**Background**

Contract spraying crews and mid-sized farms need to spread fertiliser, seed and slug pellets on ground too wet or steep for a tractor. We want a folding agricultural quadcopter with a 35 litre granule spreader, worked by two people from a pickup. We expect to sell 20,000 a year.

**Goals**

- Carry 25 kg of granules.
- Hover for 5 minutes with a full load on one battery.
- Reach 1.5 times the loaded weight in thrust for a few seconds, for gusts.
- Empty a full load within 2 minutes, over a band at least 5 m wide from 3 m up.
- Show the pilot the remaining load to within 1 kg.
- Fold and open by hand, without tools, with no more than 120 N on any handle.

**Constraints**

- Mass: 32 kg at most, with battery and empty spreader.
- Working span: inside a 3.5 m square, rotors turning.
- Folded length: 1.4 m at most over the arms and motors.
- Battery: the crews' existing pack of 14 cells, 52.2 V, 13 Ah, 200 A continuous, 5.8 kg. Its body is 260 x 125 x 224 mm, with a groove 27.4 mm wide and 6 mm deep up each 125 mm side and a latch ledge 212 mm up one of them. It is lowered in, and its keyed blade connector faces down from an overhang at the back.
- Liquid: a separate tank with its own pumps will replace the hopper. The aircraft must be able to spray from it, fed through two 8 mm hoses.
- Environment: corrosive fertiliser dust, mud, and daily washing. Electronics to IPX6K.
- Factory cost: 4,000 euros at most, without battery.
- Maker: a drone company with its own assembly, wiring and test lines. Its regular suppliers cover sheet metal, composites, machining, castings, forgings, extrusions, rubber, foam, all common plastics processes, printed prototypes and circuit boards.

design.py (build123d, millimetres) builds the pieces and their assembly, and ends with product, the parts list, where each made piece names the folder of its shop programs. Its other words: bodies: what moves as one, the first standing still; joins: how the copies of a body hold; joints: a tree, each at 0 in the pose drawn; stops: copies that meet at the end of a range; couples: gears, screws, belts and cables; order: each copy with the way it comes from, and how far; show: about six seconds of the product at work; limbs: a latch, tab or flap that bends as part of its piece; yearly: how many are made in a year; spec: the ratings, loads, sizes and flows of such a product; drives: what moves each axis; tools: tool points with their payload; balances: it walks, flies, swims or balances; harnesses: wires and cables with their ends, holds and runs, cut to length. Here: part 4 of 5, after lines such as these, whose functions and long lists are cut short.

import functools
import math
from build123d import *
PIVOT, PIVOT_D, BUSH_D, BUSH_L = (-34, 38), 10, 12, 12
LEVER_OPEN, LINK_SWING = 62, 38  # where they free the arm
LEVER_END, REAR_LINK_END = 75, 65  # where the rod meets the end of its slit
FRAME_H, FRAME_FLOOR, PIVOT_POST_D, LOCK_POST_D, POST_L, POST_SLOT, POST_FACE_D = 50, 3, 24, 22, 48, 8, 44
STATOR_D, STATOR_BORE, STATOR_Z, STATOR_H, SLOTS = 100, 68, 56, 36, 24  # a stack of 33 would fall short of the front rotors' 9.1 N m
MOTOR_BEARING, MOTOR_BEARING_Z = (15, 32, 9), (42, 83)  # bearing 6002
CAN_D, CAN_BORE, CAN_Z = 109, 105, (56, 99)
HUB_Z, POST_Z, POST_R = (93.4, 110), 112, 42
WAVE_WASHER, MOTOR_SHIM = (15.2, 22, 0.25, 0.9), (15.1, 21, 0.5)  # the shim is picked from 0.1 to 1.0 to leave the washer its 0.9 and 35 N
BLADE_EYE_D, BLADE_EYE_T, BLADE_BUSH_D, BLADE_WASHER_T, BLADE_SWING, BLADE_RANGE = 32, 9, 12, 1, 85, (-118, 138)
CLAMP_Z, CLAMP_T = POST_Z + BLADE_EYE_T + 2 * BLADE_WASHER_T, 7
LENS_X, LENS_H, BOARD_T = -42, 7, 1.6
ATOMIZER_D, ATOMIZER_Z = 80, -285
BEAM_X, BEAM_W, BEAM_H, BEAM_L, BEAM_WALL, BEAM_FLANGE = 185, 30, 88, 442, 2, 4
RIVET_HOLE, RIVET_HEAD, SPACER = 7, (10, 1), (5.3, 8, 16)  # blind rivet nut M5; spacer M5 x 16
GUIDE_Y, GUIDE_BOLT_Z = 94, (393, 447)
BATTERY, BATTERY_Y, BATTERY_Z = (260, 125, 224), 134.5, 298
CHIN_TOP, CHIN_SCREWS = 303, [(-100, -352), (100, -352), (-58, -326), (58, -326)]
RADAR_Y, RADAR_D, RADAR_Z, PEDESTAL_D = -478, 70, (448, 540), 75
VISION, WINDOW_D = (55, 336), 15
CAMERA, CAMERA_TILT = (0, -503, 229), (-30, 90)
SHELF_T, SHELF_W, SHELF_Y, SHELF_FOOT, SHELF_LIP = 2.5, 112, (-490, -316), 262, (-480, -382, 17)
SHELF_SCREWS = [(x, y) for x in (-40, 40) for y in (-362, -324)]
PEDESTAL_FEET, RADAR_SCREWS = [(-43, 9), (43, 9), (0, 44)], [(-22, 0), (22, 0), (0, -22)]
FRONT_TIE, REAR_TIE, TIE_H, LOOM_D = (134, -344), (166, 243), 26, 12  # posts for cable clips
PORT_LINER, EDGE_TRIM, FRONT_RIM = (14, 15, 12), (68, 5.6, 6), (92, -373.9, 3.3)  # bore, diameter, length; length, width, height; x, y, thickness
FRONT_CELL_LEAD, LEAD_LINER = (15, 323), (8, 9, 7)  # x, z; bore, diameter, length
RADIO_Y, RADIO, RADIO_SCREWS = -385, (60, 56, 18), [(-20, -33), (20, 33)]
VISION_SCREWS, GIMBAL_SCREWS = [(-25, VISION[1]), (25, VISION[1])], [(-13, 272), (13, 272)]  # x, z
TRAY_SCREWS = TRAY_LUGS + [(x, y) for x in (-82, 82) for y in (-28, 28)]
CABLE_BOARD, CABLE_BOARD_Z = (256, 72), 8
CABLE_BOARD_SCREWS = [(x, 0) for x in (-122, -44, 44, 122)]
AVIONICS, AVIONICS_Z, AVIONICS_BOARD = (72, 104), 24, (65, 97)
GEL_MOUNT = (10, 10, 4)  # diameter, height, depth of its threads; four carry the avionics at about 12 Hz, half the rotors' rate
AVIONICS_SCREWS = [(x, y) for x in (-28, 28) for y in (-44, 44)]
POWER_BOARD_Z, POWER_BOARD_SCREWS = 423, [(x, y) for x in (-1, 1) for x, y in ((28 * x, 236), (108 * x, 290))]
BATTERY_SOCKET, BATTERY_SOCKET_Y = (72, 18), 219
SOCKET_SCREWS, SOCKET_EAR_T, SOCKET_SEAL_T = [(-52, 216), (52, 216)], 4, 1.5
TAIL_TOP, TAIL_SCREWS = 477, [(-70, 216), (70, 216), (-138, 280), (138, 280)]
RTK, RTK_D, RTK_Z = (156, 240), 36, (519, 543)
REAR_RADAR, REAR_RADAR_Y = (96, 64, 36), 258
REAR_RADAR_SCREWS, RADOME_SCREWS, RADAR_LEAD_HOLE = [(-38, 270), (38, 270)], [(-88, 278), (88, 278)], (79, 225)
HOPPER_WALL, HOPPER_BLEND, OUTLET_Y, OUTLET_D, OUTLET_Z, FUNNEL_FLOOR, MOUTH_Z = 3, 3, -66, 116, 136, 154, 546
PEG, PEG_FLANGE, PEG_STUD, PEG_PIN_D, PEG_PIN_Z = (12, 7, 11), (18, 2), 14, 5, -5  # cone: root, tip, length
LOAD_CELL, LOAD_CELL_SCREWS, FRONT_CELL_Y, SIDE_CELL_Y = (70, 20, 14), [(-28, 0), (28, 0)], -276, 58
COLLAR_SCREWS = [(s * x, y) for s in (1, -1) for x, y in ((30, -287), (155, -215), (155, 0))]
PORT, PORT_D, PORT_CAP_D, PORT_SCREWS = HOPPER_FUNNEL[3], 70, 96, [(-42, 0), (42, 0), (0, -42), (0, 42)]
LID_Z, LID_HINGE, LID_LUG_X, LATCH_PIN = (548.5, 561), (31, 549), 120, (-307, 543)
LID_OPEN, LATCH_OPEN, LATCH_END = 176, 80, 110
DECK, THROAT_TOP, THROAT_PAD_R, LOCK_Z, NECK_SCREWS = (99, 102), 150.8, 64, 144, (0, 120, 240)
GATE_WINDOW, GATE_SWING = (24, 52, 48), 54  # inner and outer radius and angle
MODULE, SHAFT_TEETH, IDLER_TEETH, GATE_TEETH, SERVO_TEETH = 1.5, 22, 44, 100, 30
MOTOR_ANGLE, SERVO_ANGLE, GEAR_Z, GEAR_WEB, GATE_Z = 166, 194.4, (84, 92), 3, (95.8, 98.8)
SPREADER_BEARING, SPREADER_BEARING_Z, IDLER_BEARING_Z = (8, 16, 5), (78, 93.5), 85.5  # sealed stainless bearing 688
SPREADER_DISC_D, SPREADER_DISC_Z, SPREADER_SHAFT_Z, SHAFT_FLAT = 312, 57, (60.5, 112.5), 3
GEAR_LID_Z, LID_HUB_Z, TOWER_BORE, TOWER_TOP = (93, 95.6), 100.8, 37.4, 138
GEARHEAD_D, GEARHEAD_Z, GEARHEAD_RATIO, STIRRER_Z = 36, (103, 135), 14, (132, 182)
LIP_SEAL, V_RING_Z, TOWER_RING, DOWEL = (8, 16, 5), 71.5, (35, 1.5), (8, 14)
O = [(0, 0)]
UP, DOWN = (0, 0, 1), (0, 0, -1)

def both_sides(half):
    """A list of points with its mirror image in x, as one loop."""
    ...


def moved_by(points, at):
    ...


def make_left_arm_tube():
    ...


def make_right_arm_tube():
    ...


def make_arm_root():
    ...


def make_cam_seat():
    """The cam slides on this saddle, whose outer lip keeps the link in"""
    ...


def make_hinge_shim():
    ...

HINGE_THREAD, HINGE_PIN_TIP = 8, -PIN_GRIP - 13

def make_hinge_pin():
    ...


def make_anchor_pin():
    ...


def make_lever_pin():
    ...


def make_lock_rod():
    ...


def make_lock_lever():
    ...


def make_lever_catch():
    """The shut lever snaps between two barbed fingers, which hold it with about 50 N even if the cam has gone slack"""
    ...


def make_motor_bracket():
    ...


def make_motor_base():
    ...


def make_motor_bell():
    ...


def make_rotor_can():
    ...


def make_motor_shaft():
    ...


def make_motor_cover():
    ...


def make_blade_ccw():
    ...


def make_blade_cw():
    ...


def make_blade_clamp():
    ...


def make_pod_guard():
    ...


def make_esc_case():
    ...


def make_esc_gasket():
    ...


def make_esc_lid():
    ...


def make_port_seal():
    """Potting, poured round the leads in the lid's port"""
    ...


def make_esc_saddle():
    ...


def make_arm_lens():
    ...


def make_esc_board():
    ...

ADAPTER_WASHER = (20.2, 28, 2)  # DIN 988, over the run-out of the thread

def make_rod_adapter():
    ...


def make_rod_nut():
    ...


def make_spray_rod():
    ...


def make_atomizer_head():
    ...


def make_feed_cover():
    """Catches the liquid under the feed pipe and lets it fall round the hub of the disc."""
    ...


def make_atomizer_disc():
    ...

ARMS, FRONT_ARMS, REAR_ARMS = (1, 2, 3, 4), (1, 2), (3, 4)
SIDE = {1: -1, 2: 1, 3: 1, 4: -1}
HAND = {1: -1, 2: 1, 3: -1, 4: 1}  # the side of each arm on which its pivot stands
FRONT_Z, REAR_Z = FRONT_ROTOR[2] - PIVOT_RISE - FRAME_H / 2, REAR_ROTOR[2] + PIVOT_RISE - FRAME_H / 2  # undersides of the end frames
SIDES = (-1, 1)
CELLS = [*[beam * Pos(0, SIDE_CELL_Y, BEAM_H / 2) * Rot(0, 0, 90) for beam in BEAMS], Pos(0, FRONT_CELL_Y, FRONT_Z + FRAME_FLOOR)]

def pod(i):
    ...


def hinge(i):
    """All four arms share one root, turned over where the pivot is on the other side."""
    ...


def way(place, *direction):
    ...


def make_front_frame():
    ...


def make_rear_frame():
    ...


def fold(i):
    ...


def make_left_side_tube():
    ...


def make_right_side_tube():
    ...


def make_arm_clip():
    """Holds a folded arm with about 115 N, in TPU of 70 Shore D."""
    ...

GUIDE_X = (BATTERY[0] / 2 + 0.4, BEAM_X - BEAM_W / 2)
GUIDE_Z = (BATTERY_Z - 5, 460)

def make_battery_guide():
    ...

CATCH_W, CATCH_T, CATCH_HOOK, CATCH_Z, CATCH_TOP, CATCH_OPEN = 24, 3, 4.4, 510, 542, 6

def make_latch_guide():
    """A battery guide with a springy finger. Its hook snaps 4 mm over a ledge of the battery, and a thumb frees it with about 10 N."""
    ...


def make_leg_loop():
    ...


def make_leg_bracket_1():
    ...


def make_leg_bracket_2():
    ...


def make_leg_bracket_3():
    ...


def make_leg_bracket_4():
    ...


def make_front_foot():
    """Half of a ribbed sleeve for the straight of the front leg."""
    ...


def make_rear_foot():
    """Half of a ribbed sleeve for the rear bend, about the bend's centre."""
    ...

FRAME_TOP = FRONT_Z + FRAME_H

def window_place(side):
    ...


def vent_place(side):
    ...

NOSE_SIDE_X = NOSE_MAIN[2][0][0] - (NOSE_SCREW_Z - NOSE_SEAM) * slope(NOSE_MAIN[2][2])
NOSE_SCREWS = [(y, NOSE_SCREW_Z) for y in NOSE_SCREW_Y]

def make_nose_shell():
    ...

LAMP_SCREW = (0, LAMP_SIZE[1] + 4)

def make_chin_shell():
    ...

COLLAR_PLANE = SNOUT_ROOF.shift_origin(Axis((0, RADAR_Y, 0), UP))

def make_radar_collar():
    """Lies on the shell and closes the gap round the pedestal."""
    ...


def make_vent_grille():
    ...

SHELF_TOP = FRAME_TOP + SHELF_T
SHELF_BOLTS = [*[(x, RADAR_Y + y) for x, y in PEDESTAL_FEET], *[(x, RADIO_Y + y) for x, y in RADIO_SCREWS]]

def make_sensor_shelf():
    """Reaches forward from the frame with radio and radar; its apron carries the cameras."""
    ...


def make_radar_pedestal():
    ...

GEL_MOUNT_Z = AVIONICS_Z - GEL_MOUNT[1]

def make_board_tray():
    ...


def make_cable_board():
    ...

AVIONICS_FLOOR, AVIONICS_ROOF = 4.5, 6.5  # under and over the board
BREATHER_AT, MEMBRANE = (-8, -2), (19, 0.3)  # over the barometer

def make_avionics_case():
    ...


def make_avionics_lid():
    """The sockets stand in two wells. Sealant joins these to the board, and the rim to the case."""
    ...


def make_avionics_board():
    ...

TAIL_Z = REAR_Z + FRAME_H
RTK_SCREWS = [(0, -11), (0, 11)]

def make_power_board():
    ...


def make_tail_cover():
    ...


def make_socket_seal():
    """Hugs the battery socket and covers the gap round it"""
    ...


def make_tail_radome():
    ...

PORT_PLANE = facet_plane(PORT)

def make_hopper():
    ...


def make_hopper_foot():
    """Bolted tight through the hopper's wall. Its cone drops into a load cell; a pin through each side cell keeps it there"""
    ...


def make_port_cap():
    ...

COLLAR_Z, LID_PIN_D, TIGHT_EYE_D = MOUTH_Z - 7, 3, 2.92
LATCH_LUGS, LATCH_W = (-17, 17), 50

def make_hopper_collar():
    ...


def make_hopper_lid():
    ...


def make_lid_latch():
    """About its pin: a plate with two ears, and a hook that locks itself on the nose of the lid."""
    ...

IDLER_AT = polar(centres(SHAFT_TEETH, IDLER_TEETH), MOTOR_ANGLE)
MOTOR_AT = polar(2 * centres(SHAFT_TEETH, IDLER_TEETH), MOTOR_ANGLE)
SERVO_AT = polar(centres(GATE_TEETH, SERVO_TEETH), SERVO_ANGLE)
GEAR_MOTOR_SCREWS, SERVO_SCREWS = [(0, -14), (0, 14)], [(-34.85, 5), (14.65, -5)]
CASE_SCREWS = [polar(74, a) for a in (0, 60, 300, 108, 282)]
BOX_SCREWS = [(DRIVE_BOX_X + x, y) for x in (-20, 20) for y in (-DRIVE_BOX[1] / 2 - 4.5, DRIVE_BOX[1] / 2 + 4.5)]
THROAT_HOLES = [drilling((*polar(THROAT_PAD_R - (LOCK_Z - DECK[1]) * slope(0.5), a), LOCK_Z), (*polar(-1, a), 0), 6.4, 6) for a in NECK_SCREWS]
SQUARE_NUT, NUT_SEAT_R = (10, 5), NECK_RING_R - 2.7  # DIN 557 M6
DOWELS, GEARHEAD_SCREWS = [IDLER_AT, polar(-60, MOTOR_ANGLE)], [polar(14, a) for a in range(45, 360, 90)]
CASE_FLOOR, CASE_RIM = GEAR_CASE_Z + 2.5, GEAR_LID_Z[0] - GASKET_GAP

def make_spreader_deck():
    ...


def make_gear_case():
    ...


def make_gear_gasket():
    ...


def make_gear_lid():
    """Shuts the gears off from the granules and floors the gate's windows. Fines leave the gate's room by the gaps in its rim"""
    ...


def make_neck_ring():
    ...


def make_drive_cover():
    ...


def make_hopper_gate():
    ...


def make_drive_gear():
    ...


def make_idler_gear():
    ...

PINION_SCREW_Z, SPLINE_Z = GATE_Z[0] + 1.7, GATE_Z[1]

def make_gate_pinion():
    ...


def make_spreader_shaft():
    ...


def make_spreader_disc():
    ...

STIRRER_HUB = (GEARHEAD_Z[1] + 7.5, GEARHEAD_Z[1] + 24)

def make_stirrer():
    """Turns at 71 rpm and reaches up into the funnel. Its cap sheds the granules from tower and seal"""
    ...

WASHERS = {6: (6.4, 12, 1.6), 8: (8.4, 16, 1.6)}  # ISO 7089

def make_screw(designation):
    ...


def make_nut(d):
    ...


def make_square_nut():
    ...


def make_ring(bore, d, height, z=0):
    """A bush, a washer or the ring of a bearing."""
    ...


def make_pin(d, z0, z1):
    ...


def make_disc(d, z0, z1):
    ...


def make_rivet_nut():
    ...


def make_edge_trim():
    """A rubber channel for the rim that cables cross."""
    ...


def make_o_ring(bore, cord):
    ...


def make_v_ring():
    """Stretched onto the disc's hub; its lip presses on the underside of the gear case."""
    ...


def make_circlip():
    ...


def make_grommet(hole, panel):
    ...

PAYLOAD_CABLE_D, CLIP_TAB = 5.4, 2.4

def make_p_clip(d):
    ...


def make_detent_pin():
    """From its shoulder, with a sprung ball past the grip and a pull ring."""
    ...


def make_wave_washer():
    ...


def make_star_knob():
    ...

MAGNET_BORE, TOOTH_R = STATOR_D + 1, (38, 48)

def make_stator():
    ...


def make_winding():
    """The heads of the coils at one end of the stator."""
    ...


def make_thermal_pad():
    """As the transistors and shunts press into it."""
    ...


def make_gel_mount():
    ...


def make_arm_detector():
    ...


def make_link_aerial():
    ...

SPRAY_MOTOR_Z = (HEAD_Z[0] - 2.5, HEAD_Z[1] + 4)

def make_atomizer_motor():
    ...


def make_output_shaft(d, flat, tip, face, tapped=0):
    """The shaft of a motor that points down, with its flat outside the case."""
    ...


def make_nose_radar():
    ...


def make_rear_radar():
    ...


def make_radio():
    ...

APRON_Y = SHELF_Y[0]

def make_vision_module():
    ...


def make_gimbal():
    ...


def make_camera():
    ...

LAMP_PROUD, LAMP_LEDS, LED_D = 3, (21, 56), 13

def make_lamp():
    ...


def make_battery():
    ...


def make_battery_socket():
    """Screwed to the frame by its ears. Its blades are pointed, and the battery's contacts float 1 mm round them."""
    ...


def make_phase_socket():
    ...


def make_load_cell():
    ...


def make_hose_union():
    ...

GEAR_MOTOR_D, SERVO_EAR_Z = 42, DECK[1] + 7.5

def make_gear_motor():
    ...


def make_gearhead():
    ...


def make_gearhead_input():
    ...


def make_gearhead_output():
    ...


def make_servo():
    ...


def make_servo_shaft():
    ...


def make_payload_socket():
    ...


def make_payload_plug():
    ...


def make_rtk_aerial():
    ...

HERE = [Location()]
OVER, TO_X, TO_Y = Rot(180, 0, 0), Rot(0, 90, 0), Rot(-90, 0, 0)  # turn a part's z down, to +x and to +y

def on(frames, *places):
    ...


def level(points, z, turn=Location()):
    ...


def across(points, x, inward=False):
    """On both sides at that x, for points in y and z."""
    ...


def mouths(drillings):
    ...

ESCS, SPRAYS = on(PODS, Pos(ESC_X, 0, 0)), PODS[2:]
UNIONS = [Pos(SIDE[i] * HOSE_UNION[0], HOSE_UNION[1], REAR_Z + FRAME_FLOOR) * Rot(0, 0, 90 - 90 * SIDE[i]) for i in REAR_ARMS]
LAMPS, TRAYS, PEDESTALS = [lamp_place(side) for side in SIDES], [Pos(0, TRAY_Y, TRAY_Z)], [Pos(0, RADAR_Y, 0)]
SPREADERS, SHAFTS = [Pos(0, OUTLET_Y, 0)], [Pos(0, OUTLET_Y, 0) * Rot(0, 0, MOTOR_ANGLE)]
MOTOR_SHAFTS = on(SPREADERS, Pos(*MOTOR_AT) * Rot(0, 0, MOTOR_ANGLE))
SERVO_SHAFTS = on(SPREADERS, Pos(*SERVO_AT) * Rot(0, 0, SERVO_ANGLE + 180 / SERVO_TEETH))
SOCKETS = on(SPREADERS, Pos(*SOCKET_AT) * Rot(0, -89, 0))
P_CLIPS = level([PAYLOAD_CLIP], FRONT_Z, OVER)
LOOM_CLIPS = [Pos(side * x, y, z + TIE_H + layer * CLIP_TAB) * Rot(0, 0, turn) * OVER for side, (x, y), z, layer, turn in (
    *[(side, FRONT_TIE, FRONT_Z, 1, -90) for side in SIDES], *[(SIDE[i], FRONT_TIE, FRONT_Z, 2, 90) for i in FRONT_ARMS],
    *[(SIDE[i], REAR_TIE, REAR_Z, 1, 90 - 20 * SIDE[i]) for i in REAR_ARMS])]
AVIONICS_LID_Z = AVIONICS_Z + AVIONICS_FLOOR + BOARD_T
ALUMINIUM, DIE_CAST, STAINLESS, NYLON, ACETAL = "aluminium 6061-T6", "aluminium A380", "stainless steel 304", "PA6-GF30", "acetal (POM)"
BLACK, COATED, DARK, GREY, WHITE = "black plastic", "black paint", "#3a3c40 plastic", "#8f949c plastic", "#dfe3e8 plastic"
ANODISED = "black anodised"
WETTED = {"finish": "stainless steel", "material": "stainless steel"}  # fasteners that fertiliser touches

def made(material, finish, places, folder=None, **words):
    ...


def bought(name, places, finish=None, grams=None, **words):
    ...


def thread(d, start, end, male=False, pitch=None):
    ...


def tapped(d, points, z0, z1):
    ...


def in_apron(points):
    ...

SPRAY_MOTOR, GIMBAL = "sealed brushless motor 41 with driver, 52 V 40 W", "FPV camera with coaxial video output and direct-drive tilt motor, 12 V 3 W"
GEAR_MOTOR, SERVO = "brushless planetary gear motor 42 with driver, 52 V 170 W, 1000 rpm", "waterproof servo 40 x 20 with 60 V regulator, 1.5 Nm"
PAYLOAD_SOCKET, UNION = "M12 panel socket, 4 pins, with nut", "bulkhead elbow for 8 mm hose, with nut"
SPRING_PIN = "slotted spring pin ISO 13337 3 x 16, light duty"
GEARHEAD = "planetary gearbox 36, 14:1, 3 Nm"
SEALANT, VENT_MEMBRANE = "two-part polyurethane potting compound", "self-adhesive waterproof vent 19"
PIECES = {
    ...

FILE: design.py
    "Atomizer screw": bought("ISO7380 M3x8", on(SPRAYS, *level(O, ATOMIZER_Z, OVER))),
    "Hose union": bought(UNION, UNIONS, BLACK, 9, threads=[thread(12, (0, 0, 0), (0, 0, -14), True, 1)]),
    "Union nut": bought("lock nut M12 x 1", on(UNIONS, *level(O, -FRAME_FLOOR, OVER)), "nickel", 2, threads=[thread(12, (0, 0, 0), (0, 0, 3), pitch=1)]),
    # Nose
    "Chin shell": made("ASA", DARK, HERE),
    "Chin screw": bought("ISO7380 M4x10", level(CHIN_SCREWS, FRONT_Z - 3, OVER)),
    "Board tray": made("PC-ABS", BLACK, TRAYS),
    "Tray screw": bought("TAPPING 2.9x9.5", on(TRAYS, *level(TRAY_SCREWS, 3))),
    "Cable board": made("FR4", "green", on(TRAYS, Pos(0, 0, CABLE_BOARD_Z))),
    "Cable board screw": bought("TAPPING 2.9x9.5", on(TRAYS, *level(CABLE_BOARD_SCREWS, CABLE_BOARD_Z + BOARD_T))),
    "Avionics case": made("PC-ABS", BLACK, on(TRAYS, Pos(0, 0, AVIONICS_Z))),
    "Avionics board": made("FR4", "green", on(TRAYS, Pos(0, 0, AVIONICS_Z + AVIONICS_FLOOR))),
    "Avionics lid": made("PC-ABS", BLACK, on(TRAYS, Pos(0, 0, AVIONICS_LID_Z))),
    "Avionics screw": bought("ISO7380 M3x16", on(TRAYS, *level(AVIONICS_SCREWS, AVIONICS_LID_Z + AVIONICS_ROOF))),
    "Gel mount": bought("silicone gel mount 10 x 10, M3 at both ends, 0.1 N/mm", on(TRAYS, *level(AVIONICS_SCREWS, GEL_MOUNT_Z)), "grey rubber", 2,
                        threads=tapped(3, O, 0, GEL_MOUNT[2]) + tapped(3, O, GEL_MOUNT[1], GEL_MOUNT[1] - GEL_MOUNT[2])),
    "Mount screw": bought("ISO7380 M3x6", on(TRAYS, *level(AVIONICS_SCREWS, GEL_MOUNT_Z - 2.5, OVER))),
    "Breather": bought(VENT_MEMBRANE, on(TRAYS, Pos(*BREATHER_AT, AVIONICS_LID_Z + AVIONICS_ROOF)), "white plastic", 0.1),
    "Sensor shelf": made("aluminium 5052-H32", ANODISED, HERE),
    "Shelf screw": bought("ISO7380 M4x10", level(SHELF_SCREWS, SHELF_TOP)),
    "Radar pedestal": made("ASA", "#6c7078 plastic", on(PEDESTALS, Pos(0, 0, SHELF_TOP))),
    "Nose radar": bought("phased array radar, 360 degrees, 52 V 10 W", PEDESTALS, GREY, 480, threads=tapped(4, RADAR_SCREWS, RADAR_Z[0], RADAR_Z[0] + 9)),
    "Nose radar screw": bought("ISO7380 M4x10", on(PEDESTALS, *level(RADAR_SCREWS, RADAR_Z[0] - 3, OVER))),
    "Radio": bought("radio link with video encoder and RTK receiver, 12 V 5 W", [Pos(0, RADIO_Y, SHELF_TOP)], "aluminium", 110),
    "Shelf bolt": bought("ISO7380 M3x10", level(SHELF_BOLTS, SHELF_TOP + 3)),
    "Shelf nut": bought("ISO10511 M3", level(SHELF_BOLTS, FRAME_TOP, OVER)),
    "Vision module": bought("binocular vision module, 12 V 3 W", HERE, BLACK, 90, threads=in_apron(VISION_SCREWS)),
    "Gimbal": bought(GIMBAL, HERE, BLACK, 95, threads=in_apron(GIMBAL_SCREWS)),
    "Camera": bought(GIMBAL, [Pos(CAMERA)], BLACK, 45),
    "Apron screw": bought("ISO7380 M3x8", [Pos(x, APRON_Y + SHELF_T, z) * TO_Y for x, z in VISION_SCREWS + GIMBAL_SCREWS]),
    "Lamp": bought("twin LED spotlight with driver, 52 V 10 W", LAMPS, BLACK, 70),
    "Lamp lens": bought("twin LED spotlight with driver, 52 V 10 W", on(LAMPS, *[Pos(0, 2 - LAMP_PROUD, z) * TO_Y * OVER for z in LAMP_LEDS]), "white plastic", 0.3),
    "Lamp screw": bought("TAPPING 2.9x9.5", on(LAMPS, *level([LAMP_SCREW], 2.5))),
    "Nose shell": made("ASA", GREY, HERE),
    "Window": bought("coated glass window 15 x 2", [window_place(side) for side in SIDES], "#101418 plastic", 0.9, material="glass"),
    "Vent grille": made("ASA", DARK, [vent_place(side) for side in SIDES]),
    "Vent patch": bought(VENT_MEMBRANE, [vent_place(side) for side in SIDES], BLACK, 0.1),
    "Radar collar": made("rubber EPDM", DARK.replace("plastic", "rubber"), [COLLAR_PLANE.location]),
    "Nose screw": bought("TAPPING 2.9x9.5", across(NOSE_SCREWS, NOSE_SIDE_X + 0.04)),
    # Tail
    "Rear radar": bought("backward and downward radar, 52 V 8 W", HERE, BLACK, 260, threads=tapped(4, REAR_RADAR_SCREWS, REAR_Z, REAR_Z - 9)),
    "Rear radar screw": bought("ISO7380 M4x10", level(REAR_RADAR_SCREWS, REAR_Z + FRAME_FLOOR)),
    "Tail radome": made("ASA", DARK, [Pos(0, REAR_RADAR_Y, REAR_Z)]),
    "Radome screw": bought("ISO7380 M3x8", level(RADOME_SCREWS, REAR_Z - 2.5, OVER)),
    "Power board": made("FR4", "green", [Pos(0, 0, POWER_BOARD_Z)]),
    "Power board screw": bought("ISO7380 M3x8", level(POWER_BOARD_SCREWS, POWER_BOARD_Z + BOARD_T)),
    "Battery socket": bought("keyed blade battery connector, 60 V, 250 A and 400 A for 10 s", HERE, BLACK, 190),
    "Socket screw": bought("ISO7380 M4x12", level(SOCKET_SCREWS, TAIL_Z + SOCKET_EAR_T)),
    "Socket seal": made("rubber EPDM", "black rubber", [Pos(0, BATTERY_SOCKET_Y, TAIL_TOP)]),
    "Tail cover": made("ASA", DARK, HERE),
    "Tail screw": bought("ISO7380 M4x10", level(TAIL_SCREWS, TAIL_Z + 2.5)),
    "RTK aerial": bought("RTK helix aerial 36", level(both_sides([RTK]), RTK_Z[0]), DARK, 40, threads=tapped(3, RTK_SCREWS, 0, 7)),
    "RTK screw": bought("ISO7380 M3x8", on(level(both_sides([RTK]), RTK_Z[0]), *level(RTK_SCREWS, -2.2, OVER))),
    "Battery": bought("flight battery, 14 cells, 52.2 V 13 Ah, with protection, thermistor and switch", HERE, DARK, 5800),
    # Hopper and spreader
    "Hopper": made("HDPE", WHITE, HERE),
    "Hopper foot": made(STAINLESS, "stainless steel", on(CELLS, Pos(0, 0, LOAD_CELL[2])),
                        threads=[thread(6, (0, 0, PEG_FLANGE[1] + 1), (0, 0, PEG_FLANGE[1] + PEG_STUD), True)]),
    "Foot washer": bought("ISO7089 M6", on(CELLS, Pos(0, 0, LOAD_CELL[2] + PEG_FLANGE[1] + HOPPER_WALL)), **WETTED),
    "Foot nut": bought("ISO7040 M6", on(CELLS, Pos(0, 0, LOAD_CELL[2] + PEG_FLANGE[1] + HOPPER_WALL + WASHERS[6][2])), **WETTED),
    "Hopper pin": bought("detent pin 5 x 20 with a ring, stainless", on(CELLS[:1], Pos(0, LOAD_CELL[1] / 2, LOAD_CELL[2] + PEG_PIN_Z) * TO_Y)
                         + on(CELLS[1:2], Pos(0, -LOAD_CELL[1] / 2, LOAD_CELL[2] + PEG_PIN_Z) * TO_Y * OVER), grams=7, **WETTED),
    "Port cap": made("PP", BLACK, [PORT_PLANE.location]),
    "Port screw": bought("ISO7380 M4x16", on([PORT_PLANE.location], *level(PORT_SCREWS, 2.5)), **WETTED),
    "Port nut": bought("ISO10511 M4", on([PORT_PLANE.location], *level(PORT_SCREWS, -HOPPER_WALL, OVER)), **WETTED),
    "Hopper collar": made("PP", BLACK, HERE),
    "Collar screw": bought("ISO7380 M4x12", level(COLLAR_SCREWS, LID_Z[0]), **WETTED),
    "Collar nut": bought("ISO10511 M4", level(COLLAR_SCREWS, MOUTH_Z - HOPPER_WALL, OVER), **WETTED),
    "Hopper lid": made("PP", BLACK, HERE),
    "Lid pin": bought(SPRING_PIN, across([LID_HINGE], LID_LUG_X - 8), grams=0.3, **WETTED),
    "Lid latch": made(NYLON, BLACK, [Pos(0, *LATCH_PIN)]),
    "Latch pin": bought(SPRING_PIN, across([LATCH_PIN], LATCH_W / 2 - 16), grams=0.3, **WETTED),
    "Spreader deck": made(NYLON, BLACK, SPREADERS),
    "Neck ring": made(NYLON, BLACK, SPREADERS),
    "Throat nut": bought("square nut DIN 557 M6", on(SPREADERS, *[Rot(0, 0, a) * Pos(NUT_SEAT_R, 0, LOCK_Z) * TO_X * OVER for a in NECK_SCREWS]), grams=3,
                         threads=tapped(6, O, 0, SQUARE_NUT[1]), **WETTED),
    "Lock knob": bought("star knob 32, M6x16 stud", on(SPREADERS, *mouths(THROAT_HOLES[:1])), BLACK, 16, threads=[thread(6, (0, 0, 0), (0, 0, -16), True)]),
    "Throat screw": bought("ISO7380 M6x16", on(SPREADERS, *mouths(THROAT_HOLES[1:])), **WETTED),
    "Gear case": made(NYLON, BLACK, SPREADERS),
    "Gear gasket": made("foam", "black rubber", on(SPREADERS, Pos(0, 0, CASE_RIM)), flexible=True),
    "Gear lid": made(NYLON, BLACK, SPREADERS),
    "Case dowel": bought("ISO2338 8x14", on(SPREADERS, *level(DOWELS, CASE_FLOOR)), **WETTED),
    "Tower ring": bought("ORING 35x1.5", on(SPREADERS, Pos(0, 0, LID_HUB_Z + TOWER_RING[1] / 2))),
    "Lip seal": bought("rotary shaft seal 8 x 16 x 5, FKM, stainless spring", on(SPREADERS, Pos(0, 0, GEARHEAD_Z[1])), "black rubber", 2, material="rubber FKM"),
    "V-ring": bought("V-ring seal VA-10", SPREADERS, "black rubber", 0.5, material="rubber NBR", flexible=True),
    "Gearhead": bought(GEARHEAD, SPREADERS, "steel", 150, threads=tapped(3, GEARHEAD_SCREWS, GEARHEAD_Z[1], GEARHEAD_Z[1] - 7)),
    "Gearhead input": bought(GEARHEAD, SHAFTS, "steel", 10),
    "Gearhead output": bought(GEARHEAD, SHAFTS, "stainless steel", 16, threads=tapped(3, O, STIRRER_HUB[1] - 3, STIRRER_HUB[1] - 11)),
    "Gearhead screw": bought("ISO7380 M3x8", on(SPREADERS, *level(GEARHEAD_SCREWS, TOWER_TOP)), **WETTED),
    "Case screw": bought("TAPPING 2.9x19", on(SPREADERS, *level(CASE_SCREWS, DECK[1]))),
    "Drive cover": made("ASA", BLACK, SPREADERS),
    "Drive cover screw": bought("TAPPING 2.9x19", on(SPREADERS, *level(BOX_SCREWS, DECK[1] + 2.5))),
    "Gear motor": bought(GEAR_MOTOR, on(SPREADERS, Pos(*MOTOR_AT)), "steel", 260, threads=tapped(3, GEAR_MOTOR_SCREWS, DECK[1], DECK[1] + 7)),
    "Gear motor shaft": bought(GEAR_MOTOR, MOTOR_SHAFTS, "steel", 13),
    "Gear motor screw": bought("ISO7380 M3x8", on(SPREADERS, *level(moved_by(GEAR_MOTOR_SCREWS, MOTOR_AT), DECK[0], OVER))),
    "Motor gear": made(ACETAL, "white plastic", MOTOR_SHAFTS, "drive_gear"),
    "Idler gear": made(ACETAL, "white plastic", on(SPREADERS, Pos(*IDLER_AT) * Rot(0, 0, MOTOR_ANGLE + 180 / IDLER_TEETH))),
    "Shaft gear": made(ACETAL, "white plastic", SHAFTS, "drive_gear"),
    "Spreader shaft": made(STAINLESS, "stainless steel", SHAFTS),
    "Spreader bearing": bought("BEARING 688", on(SPREADERS, Pos(0, 0, SPREADER_BEARING_Z[0]), Pos(0, 0, SPREADER_BEARING_Z[1] + SPREADER_BEARING[2]) * OVER,
                                                 Pos(*IDLER_AT, IDLER_BEARING_Z + SPREADER_BEARING[2]) * OVER), **WETTED),
    "Spreader disc": made(NYLON, DARK, SHAFTS),
    "Stirrer": made(NYLON, BLACK, SHAFTS),
    "Shaft screw": bought("ISO7380 M3x10", on(SPREADERS, *level(O, SPREADER_DISC_Z, OVER), *level(O, STIRRER_HUB[1])), **WETTED),
    "Servo": bought(SERVO, on(SPREADERS, Pos(*SERVO_AT)), BLACK, 70),
    "Servo shaft": bought(SERVO, SERVO_SHAFTS, "steel", 6, threads=tapped(3, O, SPLINE_Z, SPLINE_Z + 6)),
    "Pinion screw": bought("ISO7380 M3x6", on(SERVO_SHAFTS, *level(O, PINION_SCREW_Z, OVER)), **WETTED),
    "Servo screw": bought("TAPPING 2.9x9.5", on(SPREADERS, *level(moved_by(SERVO_SCREWS, SERVO_AT), SERVO_EAR_Z + 2.5))),
    "Gate pinion": made(ACETAL, "white plastic", SERVO_SHAFTS),
    "Hopper gate": made(ACETAL, "white plastic", SPREADERS),
    "Payload socket": bought(PAYLOAD_SOCKET, SOCKETS, "nickel", 14, threads=[thread(12, (0, 0, a), (0, 0, b), True, 1) for a, b in ((0, -9), (3, 12))]),
    "Socket nut": bought("lock nut M12 x 1", on(SOCKETS, *level(O, -2.2, OVER)), "nickel", 2, threads=[thread(12, (0, 0, 0), (0, 0, 3), pitch=1)]),
    "Payload plug": bought("M12 cable plug, 4 pins", SOCKETS, BLACK, 18, threads=[thread(12, (0, 0, 3), (0, 0, 12), pitch=1)]),
    "P-clip": bought("nylon P-clip 5", P_CLIPS, BLACK, 1, material="PA6", flexible=True),
    "P-clip screw": bought("ISO7380 M4x10", on(P_CLIPS, *level(O, CLIP_TAB))),
    "Loom clip": bought("nylon P-clip 12", LOOM_CLIPS, BLACK, 1.5, material="PA6", flexible=True),
    "Loom clip screw": bought("ISO7380 M4x10", [Pos(place.position) for place in LOOM_CLIPS[2:]]),
}
PIECES["Detector screw"] = bought("ISO7380 M3x6", on(PIECES["Arm detector"][1], *level(O, 2)))
for bearing in ("Motor bearing", "Spreader bearing"):
    PIECES[bearing + " race"] = PIECES[bearing]  # the inner ring
PLACE = {f"{name}-{k}": place for name, (_, places) in PIECES.items() for k, place in enumerate(places, 1)}


def places(name):
    return PIECES[name][1]


def fastener(name):
    designation = PIECES[name][0]["bought"]
    return make_nut(int(designation.split("M")[1].split()[0])) if "nut" in name else make_screw(designation)


def copies(name, shape=None):
    return [(place, fastener(name) if shape is None else shape) for place in places(name)]

if __name__ == "__main__":
    assembly = Compound(children=[
        *[place * shape for place, shape in copies("Front frame", make_front_frame())],  # Front frame
        *[place * shape for place, shape in copies("Rear frame", make_rear_frame())],  # Rear frame
        *[place * shape for place, shape in copies("Right side tube", make_right_side_tube())],  # Right side tube
        *[place * shape for place, shape in copies("Left side tube", make_left_side_tube())],  # Left side tube
        *[place * shape for place, shape in copies("Frame spacer", make_ring(*SPACER))],  # Frame spacer
        *[place * shape for place, shape in copies("Frame bolt")],  # Frame bolt
        *[place * shape for place, shape in copies("Frame nut")],  # Frame nut
        *[place * shape for place, shape in copies("Arm clip", make_arm_clip())],  # Arm clip
        *[place * shape for place, shape in copies("Clip bolt")],  # Clip bolt
        *[place * shape for place, shape in copies("Clip nut", make_rivet_nut())],  # Clip nut
        *[place * shape for place, shape in copies("Battery guide", make_battery_guide())],  # Battery guide
        *[place * shape for place, shape in copies("Latch guide", make_latch_guide())],  # Latch guide
        *[place * shape for place, shape in copies("Guide bolt")],  # Guide bolt
        *[place * shape for place, shape in copies("Guide nut", make_rivet_nut())],  # Guide nut
        *[place * shape for place, shape in copies("Leg bracket M1", make_leg_bracket_1())],  # Leg bracket M1
        *[place * shape for place, shape in copies("Leg bracket M2", make_leg_bracket_2())],  # Leg bracket M2
        *[place * shape for place, shape in copies("Leg bracket M3", make_leg_bracket_3())],  # Leg bracket M3
        *[place * shape for place, shape in copies("Leg bracket M4", make_leg_bracket_4())],  # Leg bracket M4
        *[place * shape for place, shape in copies("Bracket screw")],  # Bracket screw
        *[place * shape for place, shape in copies("Leg loop", make_leg_loop())],  # Leg loop
        *[place * shape for place, shape in copies("Leg bolt")],  # Leg bolt
        *[place * shape for place, shape in copies("Leg nut")],  # Leg nut
        *[place * shape for place, shape in copies("Front foot", make_front_foot())],  # Front foot
        *[place * shape for place, shape in copies("Rear foot", make_rear_foot())],  # Rear foot
        *[place * shape for place, shape in copies("Load cell", make_load_cell())],  # Load cell
        *[place * shape for place, shape in copies("Side cell screw")],  # Side cell screw
        *[place * shape for place, shape in copies("Front cell screw")],  # Front cell screw
        *[place * shape for place, shape in copies("Front cell nut")],  # Front cell nut
        *[place * shape for place, shape in copies("Grommet", make_grommet(10, BEAM_FLANGE))],  # Grommet
        *[place * shape for place, shape in copies("Port liner", make_ring(*PORT_LINER))],  # Port liner
        *[place * shape for place, shape in copies("Lead liner", make_ring(*LEAD_LINER))],  # Lead liner
        *[place * shape for place, shape in copies("Edge trim", make_edge_trim())],  # Edge trim
        *[place * shape for place, shape in copies("Pivot bush", make_ring(PIVOT_D, BUSH_D, BUSH_L))],  # Pivot bush
        *[place * shape for place, shape in copies("Arm root", make_arm_root())],  # Arm root
        *[place * shape for place, shape in copies("Left arm tube", make_left_arm_tube())],  # Left arm tube
        *[place * shape for place, shape in copies("Right arm tube", make_right_arm_tube())],  # Right arm tube
        *[place * shape for place, shape in copies("Root screw")],  # Root screw
        *[place * shape for place, shape in copies("Hinge shim", make_hinge_shim())],  # Hinge shim
        *[place * shape for place, shape in copies("Hinge pin", make_hinge_pin())],  # Hinge pin
        *[place * shape for place, shape in copies("Hinge washer", make_ring(*WASHERS[HINGE_THREAD]))],  # Hinge washer
        *[place * shape for place, shape in copies("Hinge nut")],  # Hinge nut
        *[place * shape for place, shape in copies("Anchor pin", make_anchor_pin())],  # Anchor pin
        *[place * shape for place, shape in copies("Lever pin", make_lever_pin())],  # Lever pin
        *[place * shape for place, shape in copies("Lock rod", make_lock_rod())],  # Lock rod
        *[place * shape for place, shape in copies("Lock lever", make_lock_lever())],  # Lock lever
        *[place * shape for place, shape in copies("Cam seat", make_cam_seat())],  # Cam seat
        *[place * shape for place, shape in copies("Lever catch", make_lever_catch())],  # Lever catch
        *[place * shape for place, shape in copies("Arm detector", make_arm_detector())],  # Arm detector
        *[place * shape for place, shape in copies("Motor bracket", make_motor_bracket())],  # Motor bracket
        *[place * shape for place, shape in copies("Pod guard", make_pod_guard())],  # Pod guard
        *[place * shape for place, shape in copies("Pod bolt")],  # Pod bolt
        *[place * shape for place, shape in copies("Pod nut")],  # Pod nut
        *[place * shape for place, shape in copies("Motor base", make_motor_base())],  # Motor base
        *[place * shape for place, shape in copies("Motor screw")],  # Motor screw
        *[place * shape for place, shape in copies("Stator", make_stator())],  # Stator
        *[place * shape for place, shape in copies("Winding", make_winding())],  # Winding
        *[place * shape for place, shape in copies("Magnet ring", make_ring(MAGNET_BORE, CAN_BORE, STATOR_H, STATOR_Z))],  # Magnet ring
        *[place * shape for place, shape in copies("Motor bearing", make_ring(20.4, *MOTOR_BEARING[1:]))],  # Motor bearing
        *[place * shape for place, shape in copies("Motor shaft", make_motor_shaft())],  # Motor shaft
        *[place * shape for place, shape in copies("Circlip", make_circlip())],  # Circlip
        *[place * shape for place, shape in copies("Wave washer", make_wave_washer())],  # Wave washer
        *[place * shape for place, shape in copies("Motor shim", make_ring(*MOTOR_SHIM))],  # Motor shim
        *[place * shape for place, shape in copies("Motor bell", make_motor_bell())],  # Motor bell
        *[place * shape for place, shape in copies("Rotor can", make_rotor_can())],  # Rotor can
        *[place * shape for place, shape in copies("Motor cover", make_motor_cover())],  # Motor cover
        *[place * shape for place, shape in copies("Cover screw")],  # Cover screw
        *[place * shape for place, shape in copies("Blade bush", make_ring(8.2, BLADE_BUSH_D, CLAMP_Z - POST_Z))],  # Blade bush
        *[place * shape for place, shape in copies("Lower blade washer", make_ring(12.2, 20, BLADE_WASHER_T))],  # Lower blade washer
        *[place * shape for place, shape in copies("Upper blade washer", make_ring(12.2, 20, BLADE_WASHER_T))],  # Upper blade washer
        *[place * shape for place, shape in copies("Blade CCW", make_blade_ccw())],  # Blade CCW
        *[place * shape for place, shape in copies("Blade CW", make_blade_cw())],  # Blade CW
        *[place * shape for place, shape in copies("Blade clamp", make_blade_clamp())],  # Blade clamp
        *[place * shape for place, shape in copies("Blade bolt")],  # Blade bolt
        *[place * shape for place, shape in copies("ESC case", make_esc_case())],  # ESC case
        *[place * shape for place, shape in copies("ESC lid", make_esc_lid())],  # ESC lid
        *[place * shape for place, shape in copies("ESC gasket", make_esc_gasket())],  # ESC gasket
        *[place * shape for place, shape in copies("Port seal", make_port_seal())],  # Port seal
        *[place * shape for place, shape in copies("ESC saddle", make_esc_saddle())],  # ESC saddle
        *[place * shape for place, shape in copies("Saddle screw")],  # Saddle screw
        *[place * shape for place, shape in copies("Thermal pad", make_thermal_pad())],  # Thermal pad
        *[place * shape for place, shape in copies("ESC board", make_esc_board())],  # ESC board
        *[place * shape for place, shape in copies("ESC board screw")],  # ESC board screw
        *[place * shape for place, shape in copies("Phase socket", make_phase_socket())],  # Phase socket
        *[place * shape for place, shape in copies("Red lens", make_arm_lens())],  # Red lens
        *[place * shape for place, shape in copies("Green lens", make_arm_lens())],  # Green lens
        *[place * shape for place, shape in copies("Link aerial", make_link_aerial())],  # Link aerial
        *[place * shape for place, shape in copies("Aerial screw")],  # Aerial screw
        *[place * shape for place, shape in copies("Rod adapter", make_rod_adapter())],  # Rod adapter
        *[place * shape for place, shape in copies("Adapter washer", make_ring(*ADAPTER_WASHER))],  # Adapter washer
        *[place * shape for place, shape in copies("Rod nut", make_rod_nut())],  # Rod nut
        *[place * shape for place, shape in copies("Spray rod", make_spray_rod())],  # Spray rod
        *[place * shape for place, shape in copies("Atomizer head", make_atomizer_head())],  # Atomizer head
        *[place * shape for place, shape in copies("Atomizer motor", make_atomizer_motor())],  # Atomizer motor
        *[place * shape for place, shape in copies("Atomizer shaft", make_output_shaft(6, 2.5, ATOMIZER_Z + 2, SPRAY_MOTOR_Z[1], tapped=3))],  # Atomizer shaft
        *[place * shape for place, shape in copies("Head screw")],  # Head screw
        *[place * shape for place, shape in copies("Feed cover", make_feed_cover())],  # Feed cover
        *[place * shape for place, shape in copies("Atomizer disc", make_atomizer_disc())],  # Atomizer disc
        *[place * shape for place, shape in copies("Atomizer screw")],  # Atomizer screw
        *[place * shape for place, shape in copies("Hose union", make_hose_union())],  # Hose union
        *[place * shape for place, shape in copies("Union nut")],  # Union nut
        *[place * shape for place, shape in copies("Chin shell", make_chin_shell())],  # Chin shell
        *[place * shape for place, shape in copies("Chin screw")],  # Chin screw
        *[place * shape for place, shape in copies("Board tray", make_board_tray())],  # Board tray
        *[place * shape for place, shape in copies("Tray screw")],  # Tray screw
        *[place * shape for place, shape in copies("Cable board", make_cable_board())],  # Cable board
        *[place * shape for place, shape in copies("Cable board screw")],  # Cable board screw
        *[place * shape for place, shape in copies("Avionics case", make_avionics_case())],  # Avionics case
        *[place * shape for place, shape in copies("Avionics board", make_avionics_board())],  # Avionics board
        *[place * shape for place, shape in copies("Avionics lid", make_avionics_lid())],  # Avionics lid
        *[place * shape for place, shape in copies("Avionics screw")],  # Avionics screw
        *[place * shape for place, shape in copies("Gel mount", make_gel_mount())],  # Gel mount
        *[place * shape for place, shape in copies("Mount screw")],  # Mount screw
        *[place * shape for place, shape in copies("Breather", make_disc(MEMBRANE[0], 0, MEMBRANE[1]))],  # Breather
        *[place * shape for place, shape in copies("Sensor shelf", make_sensor_shelf())],  # Sensor shelf
        *[place * shape for place, shape in copies("Shelf screw")],  # Shelf screw
        *[place * shape for place, shape in copies("Radar pedestal", make_radar_pedestal())],  # Radar pedestal
        *[place * shape for place, shape in copies("Nose radar", make_nose_radar())],  # Nose radar
        *[place * shape for place, shape in copies("Nose radar screw")],  # Nose radar screw
        *[place * shape for place, shape in copies("Radio", make_radio())],  # Radio
        *[place * shape for place, shape in copies("Shelf bolt")],  # Shelf bolt
        *[place * shape for place, shape in copies("Shelf nut")],  # Shelf nut
        *[place * shape for place, shape in copies("Vision module", make_vision_module())],  # Vision module
        *[place * shape for place, shape in copies("Gimbal", make_gimbal())],  # Gimbal
        *[place * shape for place, shape in copies("Camera", make_camera())],  # Camera
        *[place * shape for place, shape in copies("Apron screw")],  # Apron screw
        *[place * shape for place, shape in copies("Lamp", make_lamp())],  # Lamp
        *[place * shape for place, shape in copies("Lamp lens", make_pin(LED_D, 0, 2.8))],  # Lamp lens
        *[place * shape for place, shape in copies("Lamp screw")],  # Lamp screw
        *[place * shape for place, shape in copies("Nose shell", make_nose_shell())],  # Nose shell
        *[place * shape for place, shape in copies("Window", make_disc(WINDOW_D, -2.3, -0.3))],  # Window
        *[place * shape for place, shape in copies("Vent grille", make_vent_grille())],  # Vent grille
        *[place * shape for place, shape in copies("Vent patch", make_disc(MEMBRANE[0], 0, MEMBRANE[1]))],  # Vent patch
        *[place * shape for place, shape in copies("Radar collar", make_radar_collar())],  # Radar collar
        *[place * shape for place, shape in copies("Nose screw")],  # Nose screw
        *[place * shape for place, shape in copies("Rear radar", make_rear_radar())],  # Rear radar
        *[place * shape for place, shape in copies("Rear radar screw")],  # Rear radar screw
        *[place * shape for place, shape in copies("Tail radome", make_tail_radome())],  # Tail radome
        *[place * shape for place, shape in copies("Radome screw")],  # Radome screw
        *[place * shape for place, shape in copies("Power board", make_power_board())],  # Power board
        *[place * shape for place, shape in copies("Power board screw")],  # Power board screw
        *[place * shape for place, shape in copies("Battery socket", make_battery_socket())],  # Battery socket
        *[place * shape for place, shape in copies("Socket screw")],  # Socket screw
        *[place * shape for place, shape in copies("Socket seal", make_socket_seal())],  # Socket seal
        *[place * shape for place, shape in copies("Tail cover", make_tail_cover())],  # Tail cover
        *[place * shape for place, shape in copies("Tail screw")],  # Tail screw
        *[place * shape for place, shape in copies("RTK aerial", make_rtk_aerial())],  # RTK aerial
        *[place * shape for place, shape in copies("RTK screw")],  # RTK screw
        *[place * shape for place, shape in copies("Battery", make_battery())],  # Battery
        *[place * shape for place, shape in copies("Hopper", make_hopper())],  # Hopper
        *[place * shape for place, shape in copies("Hopper foot", make_hopper_foot())],  # Hopper foot
        *[place * shape for place, shape in copies("Foot washer", make_ring(*WASHERS[6]))],  # Foot washer
        *[place * shape for place, shape in copies("Foot nut")],  # Foot nut
        *[place * shape for place, shape in copies("Hopper pin", make_detent_pin())],  # Hopper pin
        *[place * shape for place, shape in copies("Port cap", make_port_cap())],  # Port cap
        *[place * shape for place, shape in copies("Port screw")],  # Port screw
        *[place * shape for place, shape in copies("Port nut")],  # Port nut
        *[place * shape for place, shape in copies("Hopper collar", make_hopper_collar())],  # Hopper collar
        *[place * shape for place, shape in copies("Collar screw")],  # Collar screw
        *[place * shape for place, shape in copies("Collar nut")],  # Collar nut
        *[place * shape for place, shape in copies("Hopper lid", make_hopper_lid())],  # Hopper lid
        *[place * shape for place, shape in copies("Lid pin", make_ring(2.4, LID_PIN_D, 16))],  # Lid pin
        *[place * shape for place, shape in copies("Lid latch", make_lid_latch())],  # Lid latch
        *[place * shape for place, shape in copies("Latch pin", make_ring(2.4, LID_PIN_D, 16))],  # Latch pin
        *[place * shape for place, shape in copies("Spreader deck", make_spreader_deck())],  # Spreader deck
        *[place * shape for place, shape in copies("Throat nut", make_square_nut())],  # Throat nut
        *[place * shape for place, shape in copies("Lock knob", make_star_knob())],  # Lock knob
        *[place * shape for place, shape in copies("Throat screw")],  # Throat screw
        *[place * shape for place, shape in copies("Gear case", make_gear_case())],  # Gear case
        *[place * shape for place, shape in copies("Gear gasket", make_gear_gasket())],  # Gear gasket
        *[place * shape for place, shape in copies("Gear lid", make_gear_lid())],  # Gear lid
        *[place * shape for place, shape in copies("Neck ring", make_neck_ring())],  # Neck ring
        *[place * shape for place, shape in copies("Case dowel", make_pin(DOWEL[0], 0, DOWEL[1]))],  # Case dowel
        *[place * shape for place, shape in copies("Tower ring", make_o_ring(*TOWER_RING))],  # Tower ring
        *[place * shape for place, shape in copies("Lip seal", make_ring(*LIP_SEAL))],  # Lip seal
        *[place * shape for place, shape in copies("V-ring", make_v_ring())],  # V-ring
        *[place * shape for place, shape in copies("Gearhead", make_gearhead())],  # Gearhead
        *[place * shape for place, shape in copies("Gearhead input", make_gearhead_input())],  # Gearhead input
        *[place * shape for place, shape in copies("Gearhead output", make_gearhead_output())],  # Gearhead output
        *[place * shape for place, shape in copies("Gearhead screw")],  # Gearhead screw
        *[place * shape for place, shape in copies("Case screw")],  # Case screw
        *[place * shape for place, shape in copies("Drive cover", make_drive_cover())],  # Drive cover
        *[place * shape for place, shape in copies("Drive cover screw")],  # Drive cover screw
        *[place * shape for place, shape in copies("Gear motor", make_gear_motor())],  # Gear motor
        *[place * shape for place, shape in copies("Gear motor shaft", make_output_shaft(8, SHAFT_FLAT, GEAR_Z[0], DECK[0]))],  # Gear motor shaft
        *[place * shape for place, shape in copies("Gear motor screw")],  # Gear motor screw
        *[place * shape for place, shape in copies("Motor gear", make_drive_gear())],  # Motor gear
        *[place * shape for place, shape in copies("Idler gear", make_idler_gear())],  # Idler gear
        *[place * shape for place, shape in copies("Shaft gear", make_drive_gear())],  # Shaft gear
        *[place * shape for place, shape in copies("Spreader shaft", make_spreader_shaft())],  # Spreader shaft
        *[place * shape for place, shape in copies("Spreader bearing", make_ring(10.6, *SPREADER_BEARING[1:]))],  # Spreader bearing
        *[place * shape for place, shape in copies("Spreader disc", make_spreader_disc())],  # Spreader disc
        *[place * shape for place, shape in copies("Stirrer", make_stirrer())],  # Stirrer
        *[place * shape for place, shape in copies("Shaft screw")],  # Shaft screw
        *[place * shape for place, shape in copies("Servo", make_servo())],  # Servo
        *[place * shape for place, shape in copies("Servo shaft", make_servo_shaft())],  # Servo shaft
        *[place * shape for place, shape in copies("Pinion screw")],  # Pinion screw
        *[place * shape for place, shape in copies("Servo screw")],  # Servo screw
        *[place * shape for place, shape in copies("Gate pinion", make_gate_pinion())],  # Gate pinion
        *[place * shape for place, shape in copies("Hopper gate", make_hopper_gate())],  # Hopper gate
        *[place * shape for place, shape in copies("Payload socket", make_payload_socket())],  # Payload socket
        *[place * shape for place, shape in copies("Socket nut")],  # Socket nut
        *[place * shape for place, shape in copies("Payload plug", make_payload_plug())],  # Payload plug
        *[place * shape for place, shape in copies("P-clip", make_p_clip(PAYLOAD_CABLE_D))],  # P-clip
        *[place * shape for place, shape in copies("P-clip screw")],  # P-clip screw
        *[place * shape for place, shape in copies("Loom clip", make_p_clip(LOOM_D))],  # Loom clip
        *[place * shape for place, shape in copies("Loom clip screw")],  # Loom clip screw
        *[place * shape for place, shape in copies("Detector screw")],  # Detector screw
        *[place * shape for place, shape in copies("Motor bearing race", make_ring(MOTOR_BEARING[0], 20.4, MOTOR_BEARING[2]))],  # Motor bearing race
        *[place * shape for place, shape in copies("Spreader bearing race", make_ring(SPREADER_BEARING[0], 10.6, SPREADER_BEARING[2]))],  # Spreader bearing race
    ])


# ---------------------------------------------------------------- Bodies, joins and joints
def every(*names):
    return [f"{name}-{k + 1}" for name in names for k in range(len(places(name)))]


def of(k, *names, among=4):
    """The copies that belong to the k-th arm, or to the k-th of a pair."""
    return [copy for name in names for n, copy in enumerate(every(name)) if n * among // len(places(name)) == k - 1]


def xyz(vector):
    return [round(v, 4) for v in vector]


def tube(i):
    return f"{'Left' if SIDE[i] > 0 else 'Right'} arm tube-{1 if i in FRONT_ARMS else 2}"


def lens(i):
    return f"Red lens-{i}" if i in FRONT_ARMS else f"Green lens-{i - 2}"


def blades(i):
    return of((i + 1) // 2, "Blade CCW" if i % 2 else "Blade CW", among=2)


def turning(name, parent, place, axis=UP, **words):
    """A hinge that moves the body of the same name."""
    return {"name": name, "type": "hinge", "on": parent, "moves": name, "at": xyz(place.position), "axis": xyz(way(place, *axis)), **words}


def stowed(i, angle):
    """Lock open, blades together, and the rotor turned to that angle from its arm."""
    heading = math.degrees(math.atan2(*tuple(way(pod(i), 1, 0, 0))[1::-1]))
    return {f"lever {i}": LEVER_OPEN, f"lock {i}": LINK_SWING, f"rotor {i}": round((heading + SIDE[i] * angle) % 360, 1),
            f"blade {i}a": SIDE[i] * BLADE_SWING, f"blade {i}b": -SIDE[i] * BLADE_SWING}


BODIES, JOINS, JOINTS, STOPS, DRIVES = {"frame": []}, [], [], [], []
SPRAY_FIXED = ("Adapter washer", "Rod adapter", "Rod nut", "Spray rod", "Atomizer head", "Atomizer motor", "Head screw", "Feed cover")
FRONT_WAIT, REAR_WAIT = 90, 25
for i in ARMS:
    arm, rotor, mate = f"arm {i}", f"rotor {i}", 5 - i
    BODIES[arm] = [tube(i), lens(i), *(of(i, "Link aerial", "Aerial screw", among=2) if i in FRONT_ARMS else of(i - 2, *SPRAY_FIXED, among=2)),
                   *of(i, "Arm root", "Root screw", "Hinge shim", "Hinge pin", "Hinge washer", "Hinge nut", "Motor bracket", "Pod guard", "Pod bolt", "Pod nut", "Motor base",
                       "Motor screw", "Stator", "Winding", "Motor bearing", "ESC case", "ESC lid", "ESC saddle", "Saddle screw", "Thermal pad", "ESC board",
                       "ESC board screw", "Phase socket", "ESC gasket", "Port seal", "Cam seat", "Lever catch")]
    BODIES[rotor] = of(i, "Magnet ring", "Motor bearing race", "Motor shaft", "Circlip", "Motor bell", "Rotor can", "Motor cover", "Cover screw", "Blade bush",
                       "Lower blade washer", "Upper blade washer", "Blade clamp", "Blade bolt", "Wave washer", "Motor shim")
    BODIES[f"lock {i}"], BODIES[f"lever {i}"] = of(i, "Anchor pin", "Lock rod", "Lever pin"), of(i, "Lock lever")
    frame = "Front frame-1" if i in FRONT_ARMS else "Rear frame-1"
    JOINS += [*[[copy, frame, "press"] for copy in of(i, "Pivot bush")], *[[copy, tube(i), "glue"] for copy in of(i, "Arm root", "Motor bracket", "Lever catch")],
              [*of(i, "Cam seat", "Arm root"), "glue"],
              *[[copy, f"Motor base-{i}", "press"] for copy in of(i, "Motor bearing")], [*of(i, "Stator", "Motor base"), "glue"],
              *[[copy, f"Motor shaft-{i}", "press"] for copy in of(i, "Motor bearing race", "Motor bell")],
              [*of(i, "Rotor can", "Motor bell"), "glue"], [*of(i, "Magnet ring", "Rotor can"), "glue"],
              [*of(i, "Phase socket", "ESC board"), "solder"], [*of(i, "Port seal", "ESC lid"), "glue"],
              *[[copy, f"ESC case-{i}", "glue"] for copy in (lens(i), *of(i, "Thermal pad", "Phase socket"))]]
    if i in FRONT_ARMS:
        first = {**stowed(i, 155), **stowed(mate, 270), f"arm {mate}": REAR_WAIT}
    else:
        first = {**stowed(i, 270), **stowed(mate, 118), f"arm {mate}": FRONT_WAIT}
    JOINTS += [turning(f"lock {i}", "frame", PLACE[f"Anchor pin-{i}"], DOWN, range=[0, LINK_SWING if i in FRONT_ARMS else REAR_LINK_END],
                       after={f"lever {i}": LEVER_OPEN}, holds_by="hand"),
               turning(f"lever {i}", f"lock {i}", PLACE[f"Lever pin-{i}"], DOWN, range=[0, LEVER_END], holds_by=of(i, "Lever catch", "Lock lever")),
               turning(arm, "frame", hinge(i) * Pos(*PIVOT), range=[0, fold(i)], after=first, holds_by=of(i, "Lock lever", "Cam seat")),
               turning(rotor, arm, pod(i) * Pos(0, 0, STATOR_Z))]
    # The washers only damp a blade at rest; in flight its centrifugal force holds it out
    for letter, blade_copy, washer in zip("ab", blades(i), of(i, "Upper blade washer")):
        BODIES[f"blade {i}{letter}"] = [blade_copy]
        JOINTS.append(turning(f"blade {i}{letter}", rotor, PLACE[blade_copy], range=sorted(-HAND[i] * end for end in BLADE_RANGE), holds_by=[washer, blade_copy]))
    STOPS += [{"joint": arm, "at": 0, "between": [f"Arm root-{i}", frame]}, {"joint": arm, "at": fold(i), "between": [tube(i), f"Arm clip-{i}"]},
              {"joint": f"lever {i}", "at": 0, "between": [f"Lock lever-{i}", tube(i)]}]
    DRIVES.append({"joint": rotor, "by": of(i, "Stator", "Magnet ring"), "rated": 9.3, "peak": 18, "speed": 12000})

for k, i in enumerate(REAR_ARMS, 1):
    BODIES[f"atomizer {i}"] = of(k, "Atomizer shaft", "Atomizer disc", "Atomizer screw", among=2)
    JOINS += [[copy, f"Atomizer head-{k}", "glue"] for copy in of(k, "Spray rod", "Feed cover", among=2)]
    JOINTS.append(turning(f"atomizer {i}", f"arm {i}", pod(i) * Pos(0, 0, SPRAY_MOTOR_Z[1])))
    DRIVES.append({"joint": f"atomizer {i}", "by": of(k, "Atomizer motor", "Atomizer shaft", among=2), "rated": 0.03, "peak": 0.08, "speed": 72000})

BODIES.update({"disc": [*every("Spreader shaft", "Shaft gear", "Spreader disc", "V-ring", "Gearhead input"), *every("Spreader bearing race")[:2], "Shaft screw-1"],
               "idler": ["Idler gear-1", "Spreader bearing-3"], "stirrer": ["Gearhead output-1", "Stirrer-1", "Shaft screw-2"],
               "disc motor": every("Gear motor shaft", "Motor gear"), "gate": every("Hopper gate"), "gate servo": every("Servo shaft", "Gate pinion", "Pinion screw"),
               "camera": every("Camera"), "lid": every("Hopper lid"), "latch": every("Lid latch"), "battery": every("Battery")})
JOINS += [*[[*of(k, foot, among=2), "glue"] for foot in ("Front foot", "Rear foot") for k in (1, 2)],
          *[[copy, f"Leg loop-{k}", "glue"] for k in (1, 2) for copy in of(k, "Front foot", "Rear foot", among=2)],
          *[[copy, "Nose shell-1", "glue"] for copy in every("Window", "Vent patch", "Vent grille", "Radar collar")],
          *[[f"Hopper pin-{k}", f"Load cell-{k}", "snap"] for k in (1, 2)],
          *[[copy, "Hopper collar-1", "press"] for copy in every("Lid pin", "Latch pin")], ["Battery socket-1", "Power board-1", "solder"],
          ["Socket seal-1", "Tail cover-1", "glue"], *[[copy, "Avionics lid-1", "glue"] for copy in every("Avionics case", "Avionics board", "Breather")],
          ["Spreader bearing-2", "Gear lid-1", "press"], ["Spreader bearing-3", "Idler gear-1", "press"],
          ["Spreader bearing race-3", "Case dowel-1", "press"], *[[copy, "Gear case-1", "press"] for copy in every("Case dowel")],
          ["Lip seal-1", "Spreader deck-1", "press"], ["V-ring-1", "Spreader disc-1", "press"],
          *[[copy, "Spreader shaft-1", "press"] for copy in (*every("Spreader bearing race")[:2], "Shaft gear-1")],
          ["Motor gear-1", "Gear motor shaft-1", "press"], *[[copy, "Front frame-1", "glue"] for copy in every("Edge trim", "Lead liner")],
          *[[copy, f"{end} frame-1", "glue"] for k, end in enumerate(("Front", "Rear"), 1) for copy in of(k, "Port liner", among=2)],
          *[[copy, f"{hand} side tube-1", "crimp"] for k, hand in enumerate(("Right", "Left"), 1) for copy in of(k, "Clip nut", "Guide nut", among=2)]]
JOINTS += [turning("disc", "frame", SHAFTS[0] * Pos(0, 0, GEAR_Z[0])), turning("idler", "frame", PLACE["Idler gear-1"] * Pos(0, 0, GEAR_Z[0])),
           turning("disc motor", "frame", MOTOR_SHAFTS[0] * Pos(0, 0, DECK[1])), turning("gate servo", "frame", SERVO_SHAFTS[0] * Pos(0, 0, DECK[1])),
           turning("gate", "frame", SPREADERS[0] * Pos(0, 0, GATE_Z[0]), range=[0, GATE_SWING]), turning("stirrer", "frame", SHAFTS[0] * Pos(0, 0, GEARHEAD_Z[1])),
           turning("camera", "frame", Pos(CAMERA), (1, 0, 0), range=list(CAMERA_TILT)),
           turning("latch", "frame", Pos(0, *LATCH_PIN), (1, 0, 0), range=[0, LATCH_END], holds_by=["Latch pin-1", "Lid latch-1"]),
           turning("lid", "frame", Pos(0, *LID_HINGE), (-1, 0, 0), range=[0, LID_OPEN], after={"latch": LATCH_OPEN}, holds_by=["Lid latch-1", "Hopper lid-1"]),
           {"name": "battery", "type": "slide", "on": "frame", "moves": "battery", "at": [0, GUIDE_Y, BATTERY_Z], "axis": list(UP), "range": [0, 270], "comes_out": True,
            "after": {"battery catch": CATCH_OPEN}, "holds_by": ["Latch guide-1", "Battery-1"]}]
LIMBS = [{"name": "battery catch", "of": "Latch guide-1", "box": [[GUIDE_X[0] - 8, -CATCH_W, GUIDE_Z[1] + 1], [GUIDE_X[0] + 8, CATCH_W, CATCH_TOP + 1]],
          "at": [GUIDE_X[0] + CATCH_T / 2, 0, GUIDE_Z[1] + 1], "axis": [0, 1, 0], "range": [0, CATCH_OPEN]}]
STOPS += [{"joint": "lid", "at": 0, "between": ["Hopper lid-1", "Hopper collar-1"]}, {"joint": "battery", "at": 0, "between": ["Battery-1", "Battery guide-1"]}]
COUPLES = [{"follows": "idler", "drive": "disc", "ratio": -SHAFT_TEETH / IDLER_TEETH, "between": ["Idler gear-1", "Shaft gear-1"]},
           {"follows": "disc motor", "drive": "idler", "ratio": -IDLER_TEETH / SHAFT_TEETH, "between": ["Motor gear-1", "Idler gear-1"]},
           {"follows": "stirrer", "drive": "disc", "ratio": 1 / GEARHEAD_RATIO, "between": ["Gearhead output-1", "Gearhead input-1"], "unit": True},
           {"follows": "gate servo", "drive": "gate", "ratio": -GATE_TEETH / SERVO_TEETH, "between": ["Gate pinion-1", "Hopper gate-1"]}]
DRIVES += [{"joint": "disc", "by": every("Gear motor", "Gear motor shaft"), "rated": 1.3, "peak": 2, "speed": 6000},
           {"joint": "gate", "by": every("Servo", "Servo shaft"), "rated": 1.5, "peak": 4.5, "speed": 110},
           {"joint": "camera", "by": every("Gimbal", "Camera"), "rated": 0.02, "peak": 0.05, "speed": 100}]


# ---------------------------------------------------------------- Order of assembly
def put(copies, side=UP, travel=70):
    """Steps that bring copies in from that side of their own coordinates; those that come the same way share a step."""
    ways = {}
    for copy in copies:
        ways.setdefault(tuple(xyz(way(PLACE[copy], *side))), []).append(copy)
    return [{"put": together, "from": list(direction), "travel": travel} for direction, together in ways.items()]


def group(name, steps, direction, travel):
    """A sub-assembly, built aside and then brought in."""
    return [{"group": name, "steps": steps}, {"put": ["@" + name], "from": xyz(direction), "travel": travel}]
